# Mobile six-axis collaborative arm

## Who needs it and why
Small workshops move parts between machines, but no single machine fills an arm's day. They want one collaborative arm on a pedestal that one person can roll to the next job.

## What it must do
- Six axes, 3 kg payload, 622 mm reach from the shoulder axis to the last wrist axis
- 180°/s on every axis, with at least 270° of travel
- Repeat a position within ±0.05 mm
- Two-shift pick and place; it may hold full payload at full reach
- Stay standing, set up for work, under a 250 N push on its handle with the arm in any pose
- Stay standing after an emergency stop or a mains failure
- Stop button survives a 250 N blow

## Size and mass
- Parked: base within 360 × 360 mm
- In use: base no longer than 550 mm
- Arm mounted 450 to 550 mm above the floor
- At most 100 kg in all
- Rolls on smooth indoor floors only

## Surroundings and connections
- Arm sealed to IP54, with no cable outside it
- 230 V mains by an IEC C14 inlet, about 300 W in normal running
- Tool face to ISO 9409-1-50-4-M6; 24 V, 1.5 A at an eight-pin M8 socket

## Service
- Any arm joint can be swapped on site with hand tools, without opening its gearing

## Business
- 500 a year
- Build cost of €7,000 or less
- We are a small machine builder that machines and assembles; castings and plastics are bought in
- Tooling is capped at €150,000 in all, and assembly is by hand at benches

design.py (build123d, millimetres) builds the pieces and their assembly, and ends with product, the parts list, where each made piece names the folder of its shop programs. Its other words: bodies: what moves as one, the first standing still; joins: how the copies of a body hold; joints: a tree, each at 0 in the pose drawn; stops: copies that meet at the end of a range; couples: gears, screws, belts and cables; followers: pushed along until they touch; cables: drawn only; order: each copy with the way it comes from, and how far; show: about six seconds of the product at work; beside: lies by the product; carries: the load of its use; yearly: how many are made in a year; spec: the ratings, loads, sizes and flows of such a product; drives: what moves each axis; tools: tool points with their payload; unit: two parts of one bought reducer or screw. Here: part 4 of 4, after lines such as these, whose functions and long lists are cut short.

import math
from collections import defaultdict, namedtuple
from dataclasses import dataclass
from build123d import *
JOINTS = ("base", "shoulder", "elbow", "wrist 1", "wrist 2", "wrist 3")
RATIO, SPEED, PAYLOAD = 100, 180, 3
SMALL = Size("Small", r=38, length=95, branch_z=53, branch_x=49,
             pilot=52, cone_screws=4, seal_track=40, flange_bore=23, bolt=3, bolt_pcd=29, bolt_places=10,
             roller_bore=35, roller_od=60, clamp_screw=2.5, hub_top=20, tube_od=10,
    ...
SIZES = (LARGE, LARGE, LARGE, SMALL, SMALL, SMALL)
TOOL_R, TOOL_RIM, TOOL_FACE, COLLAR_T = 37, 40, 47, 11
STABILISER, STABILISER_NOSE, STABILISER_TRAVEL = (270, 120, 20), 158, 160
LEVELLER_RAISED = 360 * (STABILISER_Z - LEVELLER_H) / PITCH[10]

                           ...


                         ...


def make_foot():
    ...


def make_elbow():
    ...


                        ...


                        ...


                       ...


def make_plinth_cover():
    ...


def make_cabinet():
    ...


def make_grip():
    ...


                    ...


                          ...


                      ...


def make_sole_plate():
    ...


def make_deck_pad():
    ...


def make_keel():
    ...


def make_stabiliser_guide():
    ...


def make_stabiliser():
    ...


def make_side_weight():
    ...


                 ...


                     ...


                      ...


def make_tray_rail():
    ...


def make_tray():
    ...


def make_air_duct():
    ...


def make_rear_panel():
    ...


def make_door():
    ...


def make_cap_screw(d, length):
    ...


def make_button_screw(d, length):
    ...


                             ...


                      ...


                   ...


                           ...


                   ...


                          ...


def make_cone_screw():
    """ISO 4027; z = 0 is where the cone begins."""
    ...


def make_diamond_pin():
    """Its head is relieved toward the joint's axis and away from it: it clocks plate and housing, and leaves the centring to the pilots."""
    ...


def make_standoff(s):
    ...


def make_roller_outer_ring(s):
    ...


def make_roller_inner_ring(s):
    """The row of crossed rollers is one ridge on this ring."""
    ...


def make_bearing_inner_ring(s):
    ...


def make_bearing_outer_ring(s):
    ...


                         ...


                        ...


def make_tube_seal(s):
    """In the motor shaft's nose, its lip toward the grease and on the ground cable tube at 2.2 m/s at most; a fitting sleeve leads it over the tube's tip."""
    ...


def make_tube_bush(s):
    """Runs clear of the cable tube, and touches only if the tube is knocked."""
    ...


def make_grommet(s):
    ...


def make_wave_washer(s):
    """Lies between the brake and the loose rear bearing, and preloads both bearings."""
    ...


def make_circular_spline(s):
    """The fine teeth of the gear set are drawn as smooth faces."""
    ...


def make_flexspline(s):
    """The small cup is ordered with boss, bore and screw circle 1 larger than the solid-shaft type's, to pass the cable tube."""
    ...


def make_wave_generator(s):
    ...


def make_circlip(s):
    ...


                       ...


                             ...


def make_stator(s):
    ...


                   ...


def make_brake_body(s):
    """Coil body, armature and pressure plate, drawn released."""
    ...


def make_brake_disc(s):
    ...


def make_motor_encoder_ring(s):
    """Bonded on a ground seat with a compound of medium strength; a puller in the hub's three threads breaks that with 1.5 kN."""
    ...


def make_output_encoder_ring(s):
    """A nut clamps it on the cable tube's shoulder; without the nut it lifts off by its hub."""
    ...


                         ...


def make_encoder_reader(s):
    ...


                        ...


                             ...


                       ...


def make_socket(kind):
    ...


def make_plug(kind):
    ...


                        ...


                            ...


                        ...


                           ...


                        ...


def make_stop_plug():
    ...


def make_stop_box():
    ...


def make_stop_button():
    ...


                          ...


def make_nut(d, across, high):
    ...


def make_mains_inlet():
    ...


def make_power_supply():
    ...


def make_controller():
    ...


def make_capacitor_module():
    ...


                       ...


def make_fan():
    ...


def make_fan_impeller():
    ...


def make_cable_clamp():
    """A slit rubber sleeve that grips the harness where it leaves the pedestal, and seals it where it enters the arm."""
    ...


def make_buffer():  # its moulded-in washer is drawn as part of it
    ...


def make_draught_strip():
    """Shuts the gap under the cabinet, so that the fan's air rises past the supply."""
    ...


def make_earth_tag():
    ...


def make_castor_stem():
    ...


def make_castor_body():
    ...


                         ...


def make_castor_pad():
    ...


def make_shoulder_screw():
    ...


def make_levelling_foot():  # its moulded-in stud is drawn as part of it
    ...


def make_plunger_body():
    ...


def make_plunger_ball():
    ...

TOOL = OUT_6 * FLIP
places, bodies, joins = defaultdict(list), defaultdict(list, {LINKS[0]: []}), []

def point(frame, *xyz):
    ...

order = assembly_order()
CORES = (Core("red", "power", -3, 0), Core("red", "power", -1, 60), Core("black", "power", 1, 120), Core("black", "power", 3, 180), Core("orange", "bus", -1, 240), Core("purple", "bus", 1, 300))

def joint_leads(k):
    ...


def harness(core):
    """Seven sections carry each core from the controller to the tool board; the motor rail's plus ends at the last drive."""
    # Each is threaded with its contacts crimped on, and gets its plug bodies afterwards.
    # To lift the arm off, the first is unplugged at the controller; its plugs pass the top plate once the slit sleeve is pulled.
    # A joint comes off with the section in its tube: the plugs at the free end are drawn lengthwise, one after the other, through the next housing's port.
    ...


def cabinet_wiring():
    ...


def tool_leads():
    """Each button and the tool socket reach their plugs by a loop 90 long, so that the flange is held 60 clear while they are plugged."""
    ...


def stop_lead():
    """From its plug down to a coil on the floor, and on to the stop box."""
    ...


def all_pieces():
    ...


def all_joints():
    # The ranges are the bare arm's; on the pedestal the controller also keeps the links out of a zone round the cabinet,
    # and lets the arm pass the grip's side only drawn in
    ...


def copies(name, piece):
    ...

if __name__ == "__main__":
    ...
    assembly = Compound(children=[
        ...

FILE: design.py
        *copies("Small circular spline", make_circular_spline(SMALL)),  # Small circular spline
        *copies("Small flexspline", make_flexspline(SMALL)),  # Small flexspline
        *copies("Small wave generator", make_wave_generator(SMALL)),  # Small wave generator
        *copies("Small stator", make_stator(SMALL)),  # Small stator
        *copies("Small rotor", make_rotor(SMALL)),  # Small rotor
        *copies("Small roller outer ring", make_roller_outer_ring(SMALL)),  # Small roller outer ring
        *copies("Small roller inner ring", make_roller_inner_ring(SMALL)),  # Small roller inner ring
        *copies("Small bearing outer ring", make_bearing_outer_ring(SMALL)),  # Small bearing outer ring
        *copies("Small bearing inner ring", make_bearing_inner_ring(SMALL)),  # Small bearing inner ring
        *copies("Small brake body", make_brake_body(SMALL)),  # Small brake body
        *copies("Small brake disc", make_brake_disc(SMALL)),  # Small brake disc
        *copies("Small motor encoder ring", make_motor_encoder_ring(SMALL)),  # Small motor encoder ring
        *copies("Small output encoder ring", make_output_encoder_ring(SMALL)),  # Small output encoder ring
        *copies("Small encoder reader", make_encoder_reader(SMALL)),  # Small encoder reader
        *copies("Small output seal", make_output_seal(SMALL)),  # Small output seal
        *copies("Small shaft seal", make_shaft_seal(SMALL)),  # Small shaft seal
        *copies("Small wave washer", make_wave_washer(SMALL)),  # Small wave washer
        *copies("Small circlip", make_circlip(SMALL)),  # Small circlip
        *copies("Small snap ring", make_snap_ring(SMALL)),  # Small snap ring
        *copies("Small clamp pad", make_clamp_pad(SMALL)),  # Small clamp pad
        *copies("Small tube bush", make_tube_bush(SMALL)),  # Small tube bush
        *copies("Small grommet", make_grommet(SMALL)),  # Small grommet
        *copies("Small standoff", make_standoff(SMALL)),  # Small standoff
        *copies("Small tube seal", make_tube_seal(SMALL)),  # Small tube seal
        *copies("Small shaft snap ring", make_shaft_snap_ring(SMALL)),  # Small shaft snap ring
        *copies("Small encoder nut", make_encoder_nut(SMALL)),  # Small encoder nut
        *copies("Foot", make_foot()),  # Foot
        *copies("Elbow", make_elbow()),  # Elbow
        *copies("Upper arm tube", make_upper_arm_tube()),  # Upper arm tube
        *copies("Forearm tube", make_forearm_tube()),  # Forearm tube
        *copies("Tool collar", make_tool_collar()),  # Tool collar
        *copies("Tool flange", make_tool_flange()),  # Tool flange
        *copies("Tool board", make_tool_board()),  # Tool board
        *copies("Chassis", make_chassis()),  # Chassis
        *copies("Ballast plate", make_ballast_plate()),  # Ballast plate
        *copies("Keel", make_keel()),  # Keel
        *copies("Stabiliser guide", make_stabiliser_guide()),  # Stabiliser guide
        *copies("Stabiliser", make_stabiliser()),  # Stabiliser
        *copies("Side weight", make_side_weight()),  # Side weight
        *copies("Tray rail", make_tray_rail()),  # Tray rail
        *copies("Sole plate", make_sole_plate()),  # Sole plate
        *copies("Top plate", make_top_plate()),  # Top plate
        *copies("Post", make_post()),  # Post
        *copies("Tray", make_tray()),  # Tray
        *copies("Tray lug", make_tray_lug()),  # Tray lug
        *copies("Earth bar", make_earth_bar()),  # Earth bar
        *copies("Door", make_door()),  # Door
        *copies("Deck pad", make_deck_pad()),  # Deck pad
        *copies("Air duct", make_air_duct()),  # Air duct
        *copies("Rear panel", make_rear_panel()),  # Rear panel
        *copies("Plinth cover", make_plinth_cover()),  # Plinth cover
        *copies("Cabinet", make_cabinet()),  # Cabinet
        *copies("Grip", make_grip()),  # Grip
        *copies("Button screw M3x10", make_button_screw(3, 10)),  # Button screw M3x10
        *copies("Dowel 4x8", make_dowel(4, 8)),  # Dowel 4x8
        *copies("Cone screw", make_cone_screw()),  # Cone screw
        *copies("Blanking plug", make_blanking_plug()),  # Blanking plug
        *copies("Diamond pin", make_diamond_pin()),  # Diamond pin
        *copies("Cap screw M5x12", make_cap_screw(5, 12)),  # Cap screw M5x12
        *copies("Cap screw M4x12", make_cap_screw(4, 12)),  # Cap screw M4x12
        *copies("Cap screw M3x12", make_cap_screw(3, 12)),  # Cap screw M3x12
        *copies("Dowel 3x12", make_dowel(3, 12)),  # Dowel 3x12
        *copies("Set screw M3x4", make_set_screw()),  # Set screw M3x4
        *copies("Cap screw M3x30", make_cap_screw(3, 30)),  # Cap screw M3x30
        *copies("Cap screw M2.5x8", make_cap_screw(2.5, 8)),  # Cap screw M2.5x8
        *copies("Cap screw M3x35", make_cap_screw(3, 35)),  # Cap screw M3x35
        *copies("Button screw M2.5x10", make_button_screw(2.5, 10)),  # Button screw M2.5x10
        *copies("Button screw M2.5x6", make_button_screw(2.5, 6)),  # Button screw M2.5x6
        *copies("Dowel 3x8", make_dowel(3, 8)),  # Dowel 3x8
        *copies("Cap screw M3x25", make_cap_screw(3, 25)),  # Cap screw M3x25
        *copies("Button screw M4x8", make_button_screw(4, 8)),  # Button screw M4x8
        *copies("Cap screw M4x30", make_cap_screw(4, 30)),  # Cap screw M4x30
        *copies("Cap screw M8x65", make_cap_screw(8, 65)),  # Cap screw M8x65
        *copies("Sunk screw M3x10", make_sunk_screw(10)),  # Sunk screw M3x10
        *copies("Dowel 5x16", make_dowel(5, 16)),  # Dowel 5x16
        *copies("Cap screw M6x25", make_cap_screw(6, 25)),  # Cap screw M6x25
        *copies("Cap screw M6x30", make_cap_screw(6, 30)),  # Cap screw M6x30
        *copies("Dowel 4x12", make_dowel(4, 12)),  # Dowel 4x12
        *copies("Cap screw M4x16", make_cap_screw(4, 16)),  # Cap screw M4x16
        *copies("Cap screw M3x16", make_cap_screw(3, 16)),  # Cap screw M3x16
        *copies("Lock screw", make_sunk_screw(8)),  # Lock screw
        *copies("Button screw M3x6", make_button_screw(3, 6)),  # Button screw M3x6
        *copies("Insert", make_insert()),  # Insert
        *copies("Cable clamp", make_cable_clamp()),  # Cable clamp
        *copies("Thermal pad", make_thermal_pad()),  # Thermal pad
        *copies("Tool thermal pad", make_tool_thermal_pad()),  # Tool thermal pad
        *copies("Fan impeller", make_fan_impeller()),  # Fan impeller
        *copies("Stop mushroom", make_stop_mushroom()),  # Stop mushroom
        *copies("Tool button cap", make_tool_button_cap()),  # Tool button cap
        *copies("Power socket", make_socket("Power")),  # Power socket
        *copies("Power plug", make_plug("Power")),  # Power plug
        *copies("Large motor socket", make_socket("Large motor")),  # Large motor socket
        *copies("Large motor plug", make_plug("Large motor")),  # Large motor plug
        *copies("Small motor socket", make_socket("Small motor")),  # Small motor socket
        *copies("Small motor plug", make_plug("Small motor")),  # Small motor plug
        *copies("Pair socket", make_socket("Pair")),  # Pair socket
        *copies("Pair plug", make_plug("Pair")),  # Pair plug
        *copies("Bus socket", make_socket("Bus")),  # Bus socket
        *copies("Bus plug", make_plug("Bus")),  # Bus plug
        *copies("Encoder socket", make_socket("Encoder")),  # Encoder socket
        *copies("Encoder plug", make_plug("Encoder")),  # Encoder plug
        *copies("Signal socket", make_socket("Signal")),  # Signal socket
        *copies("Signal plug", make_plug("Signal")),  # Signal plug
        *copies("Earth screw", make_button_screw(4, 6)),  # Earth screw
        *copies("Earth stud", make_button_screw(4, 8)),  # Earth stud
        *copies("Buffer", make_buffer()),  # Buffer
        *copies("Draught strip", make_draught_strip()),  # Draught strip
        *copies("Spacer", make_spacer()),  # Spacer
        *copies("Castor stem", make_castor_stem()),  # Castor stem
        *copies("Castor body", make_castor_body()),  # Castor body
        *copies("Castor pad", make_castor_pad()),  # Castor pad
        *copies("Castor wheel", make_castor_wheel()),  # Castor wheel
        *copies("Shoulder screw", make_shoulder_screw()),  # Shoulder screw
        *copies("Levelling foot", make_levelling_foot()),  # Levelling foot
        *copies("Detent plunger", make_plunger_body()),  # Detent plunger
        *copies("Detent ball", make_plunger_ball()),  # Detent ball
        *copies("Fan", make_fan()),  # Fan
        *copies("Power supply", make_power_supply()),  # Power supply
        *copies("Controller", make_controller()),  # Controller
        *copies("Capacitor module", make_capacitor_module()),  # Capacitor module
        *copies("Air filter", make_air_filter()),  # Air filter
        *copies("Mains inlet", make_mains_inlet()),  # Mains inlet
        *copies("Stop button", make_stop_button()),  # Stop button
        *copies("Stop box", make_stop_box()),  # Stop box
        *copies("Stop socket", make_stop_socket()),  # Stop socket
        *copies("Stop plug", make_stop_plug()),  # Stop plug
        *copies("Network socket", make_network_socket()),  # Network socket
        *copies("Panel nut", make_nut(16, 19, -3)),  # Panel nut
        *copies("Earth nut", make_nut(4, 7, 3.2)),  # Earth nut
        *copies("Earth tag", make_earth_tag()),  # Earth tag
        *copies("Tool button", make_tool_button()),  # Tool button
        *copies("Tool socket", make_tool_socket()),  # Tool socket
    ])

product = {
    "name": "Six-axis cobot, 3 kg, on a mobile pedestal",
    "yearly": 500,
    "pieces": all_pieces(),

    "bodies": bodies,
    "joins": joins,
    "joints": all_joints(),
    "stops": [{"joint": "stabiliser", "at": at, "between": ["Stabiliser-1", f"Shoulder screw-{n}"]} for at, n in ((0, 2), (STABILISER_TRAVEL, 1))],
    "followers": [{"joint": "detent", "between": ["Detent ball-1", "Stabiliser-1"], "toward": -1}],
    # The first two housings turn on their outputs, so their rotors run with the joint; the others run against it.
    "couples": [{"follows": f"{name} rotor", "drive": name, "ratio": RATIO if k < 2 else -RATIO, "unit": True,
                 "between": [f"{SIZES[k].name} wave generator-{k % 3 + 1}", f"{SIZES[k].name} flexspline-{k % 3 + 1}"]} for k, name in enumerate(JOINTS)],
    # At 80 % efficiency the motors give 60 and 20 N m all day. The ratings are the gears' for their full life at 2000 rpm; they bear a mean of 64 and 14 N m.
    # Stretched level with its payload, the arm asks 56 N m of the shoulder, 25 of the elbow and 6 of the wrist: the shoulder holds that, at four fifths of its gear's life.
    "drives": [{"joint": name, "by": [f"{SIZES[k].name} stator-{k % 3 + 1}", f"{SIZES[k].name} rotor-{k % 3 + 1}"],
                "rated": 52 if k < 3 else 10, "peak": 107 if k < 3 else 28, "speed": SPEED, "brake": True} for k, name in enumerate(JOINTS)],
    "carries": [{"on": ["Tool flange-1"], "newtons": 10 * PAYLOAD}],
    "tools": [{"on": "Tool flange-1", "at": point(TOOL, 0, 0, TOOL_FACE), "payload_kg": PAYLOAD}],
    # Rails
    #   230 V AC, 3 A: fused and switched inlet -> supply (brown, blue); earth -> its own screw on the frame's earth bar -> supply, and -> rear panel (green and yellow).
    #     Tray and foot are bonded by their screws and bare faces. Only 48 V enters the arm.
    #   48 V, 12.5 A: supply -> controller (red, black); controller -> fan, 0.05 A. The controller slows a move that would draw over 550 W, and feeds three rails with one return (two black cores):
    #     motors: safety relay -> electronic fuse, 11 A -> two red cores through all six drive boards. The braking resistor lies on the arm's side of the relay.
    #     brakes: other contacts of that relay -> electronic fuse, 1.5 A -> one core of the orange pair. No motor can feed this rail.
    #     standby, never cut: electronic fuse, 1.5 A -> the other orange core -> 12 V and 3.3 V on the boards for drivers, processors, bus and encoders; 24 V, 1.5 A at the tool socket.
    #       A fast 2 A fuse on the tool board clears a short at that socket.
    #   Hold-up: the capacitor module (red, black) lies on the controller's 48 V input, behind its diode. From 48 down to 36 V it gives 250 J; a ramped stop takes 150 at most.
    # Each joint, from the drive board under its cap
    #   motor: three-phase bridge with a shunt in each leg, 12.8 A peak in the large joints and 4.8 A in the small, two contacts a phase, blue leads; brake: low-side switch, yellow leads;
    #   phase currents: an amplifier on each shunt's own sense tracks gives 1.65 V at rest, and 1.3 V (small joints 1.45) more or less at the peak;
    #   both encoders: SPI, white flat lead; thermistor on the board.
    # The bus pair (purple) runs from the controller from board to board, and ends in 120 ohms on the tool board. The tool buttons are inputs of the tool board.
    # Stop: the button's two contacts reach the safety relay by the grey lead and the stop socket, whose other four pins take a guard or a pendant.
    #   The drives ramp down; after 0.5 s the relay opens the motor and brake rails, and all brakes close. The tool keeps its grip. The network socket (grey) ends on the controller.
    #   Loss of mains starts the same stop on the capacitor module, so the brakes close at standstill. At each start every drive proves its brake's torque.
    "cables": [section for core in CORES for section in harness(core)] + [lead for k in range(6) for lead in joint_leads(k)] + tool_leads() + cabinet_wiring() + [stop_lead()],
    "beside": ["Stop box-1", "Stop button-1", "Stop mushroom-1"],
    "order": order,
    "show": [{"move": move, "seconds": 0.3} for move in ({"leveller": LEVELLER_RAISED}, {"stabiliser": STABILISER_TRAVEL}, {"leveller": 0})]
    + [{"move": dict(zip(JOINTS, angles)), "seconds": seconds} for angles, seconds in (
        ((-105, 0, 0, 0, 0, 0), 0.7),  # the arm turns away from the grip before it reaches out, and is drawn in before it turns back
        ((-105, -68, 32, 14, -1, 0), 0.6), ((-105, -80, 10, -20, -1, 0), 0.6), ((-105, -68, 32, 14, -1, 0), 0.6), ((-210, -68, 32, 14, -1, 90), 1.2),
        ((-210, -80, 10, -20, -1, 90), 0.6), ((-210, -68, 32, 14, -1, 90), 0.5), ((-160, -40, 25, -30, 60, -90), 1.2), ((-105, 0, 0, 0, 0, 0), 0.9),
        ((0, 0, 0, 0, 0, 0), 0.8))],
    "spec": {"grams": 80000, "volts": 230, "watts": 300, "mates": [["Tool flange-1", "PCD 50"]],
             "loads": [{"on": "Stop button-1", "newtons": 250, "way": [0, 0, -1]}, {"on": "Grip-1", "newtons": 250, "way": [1, 0, 0]}]},
}
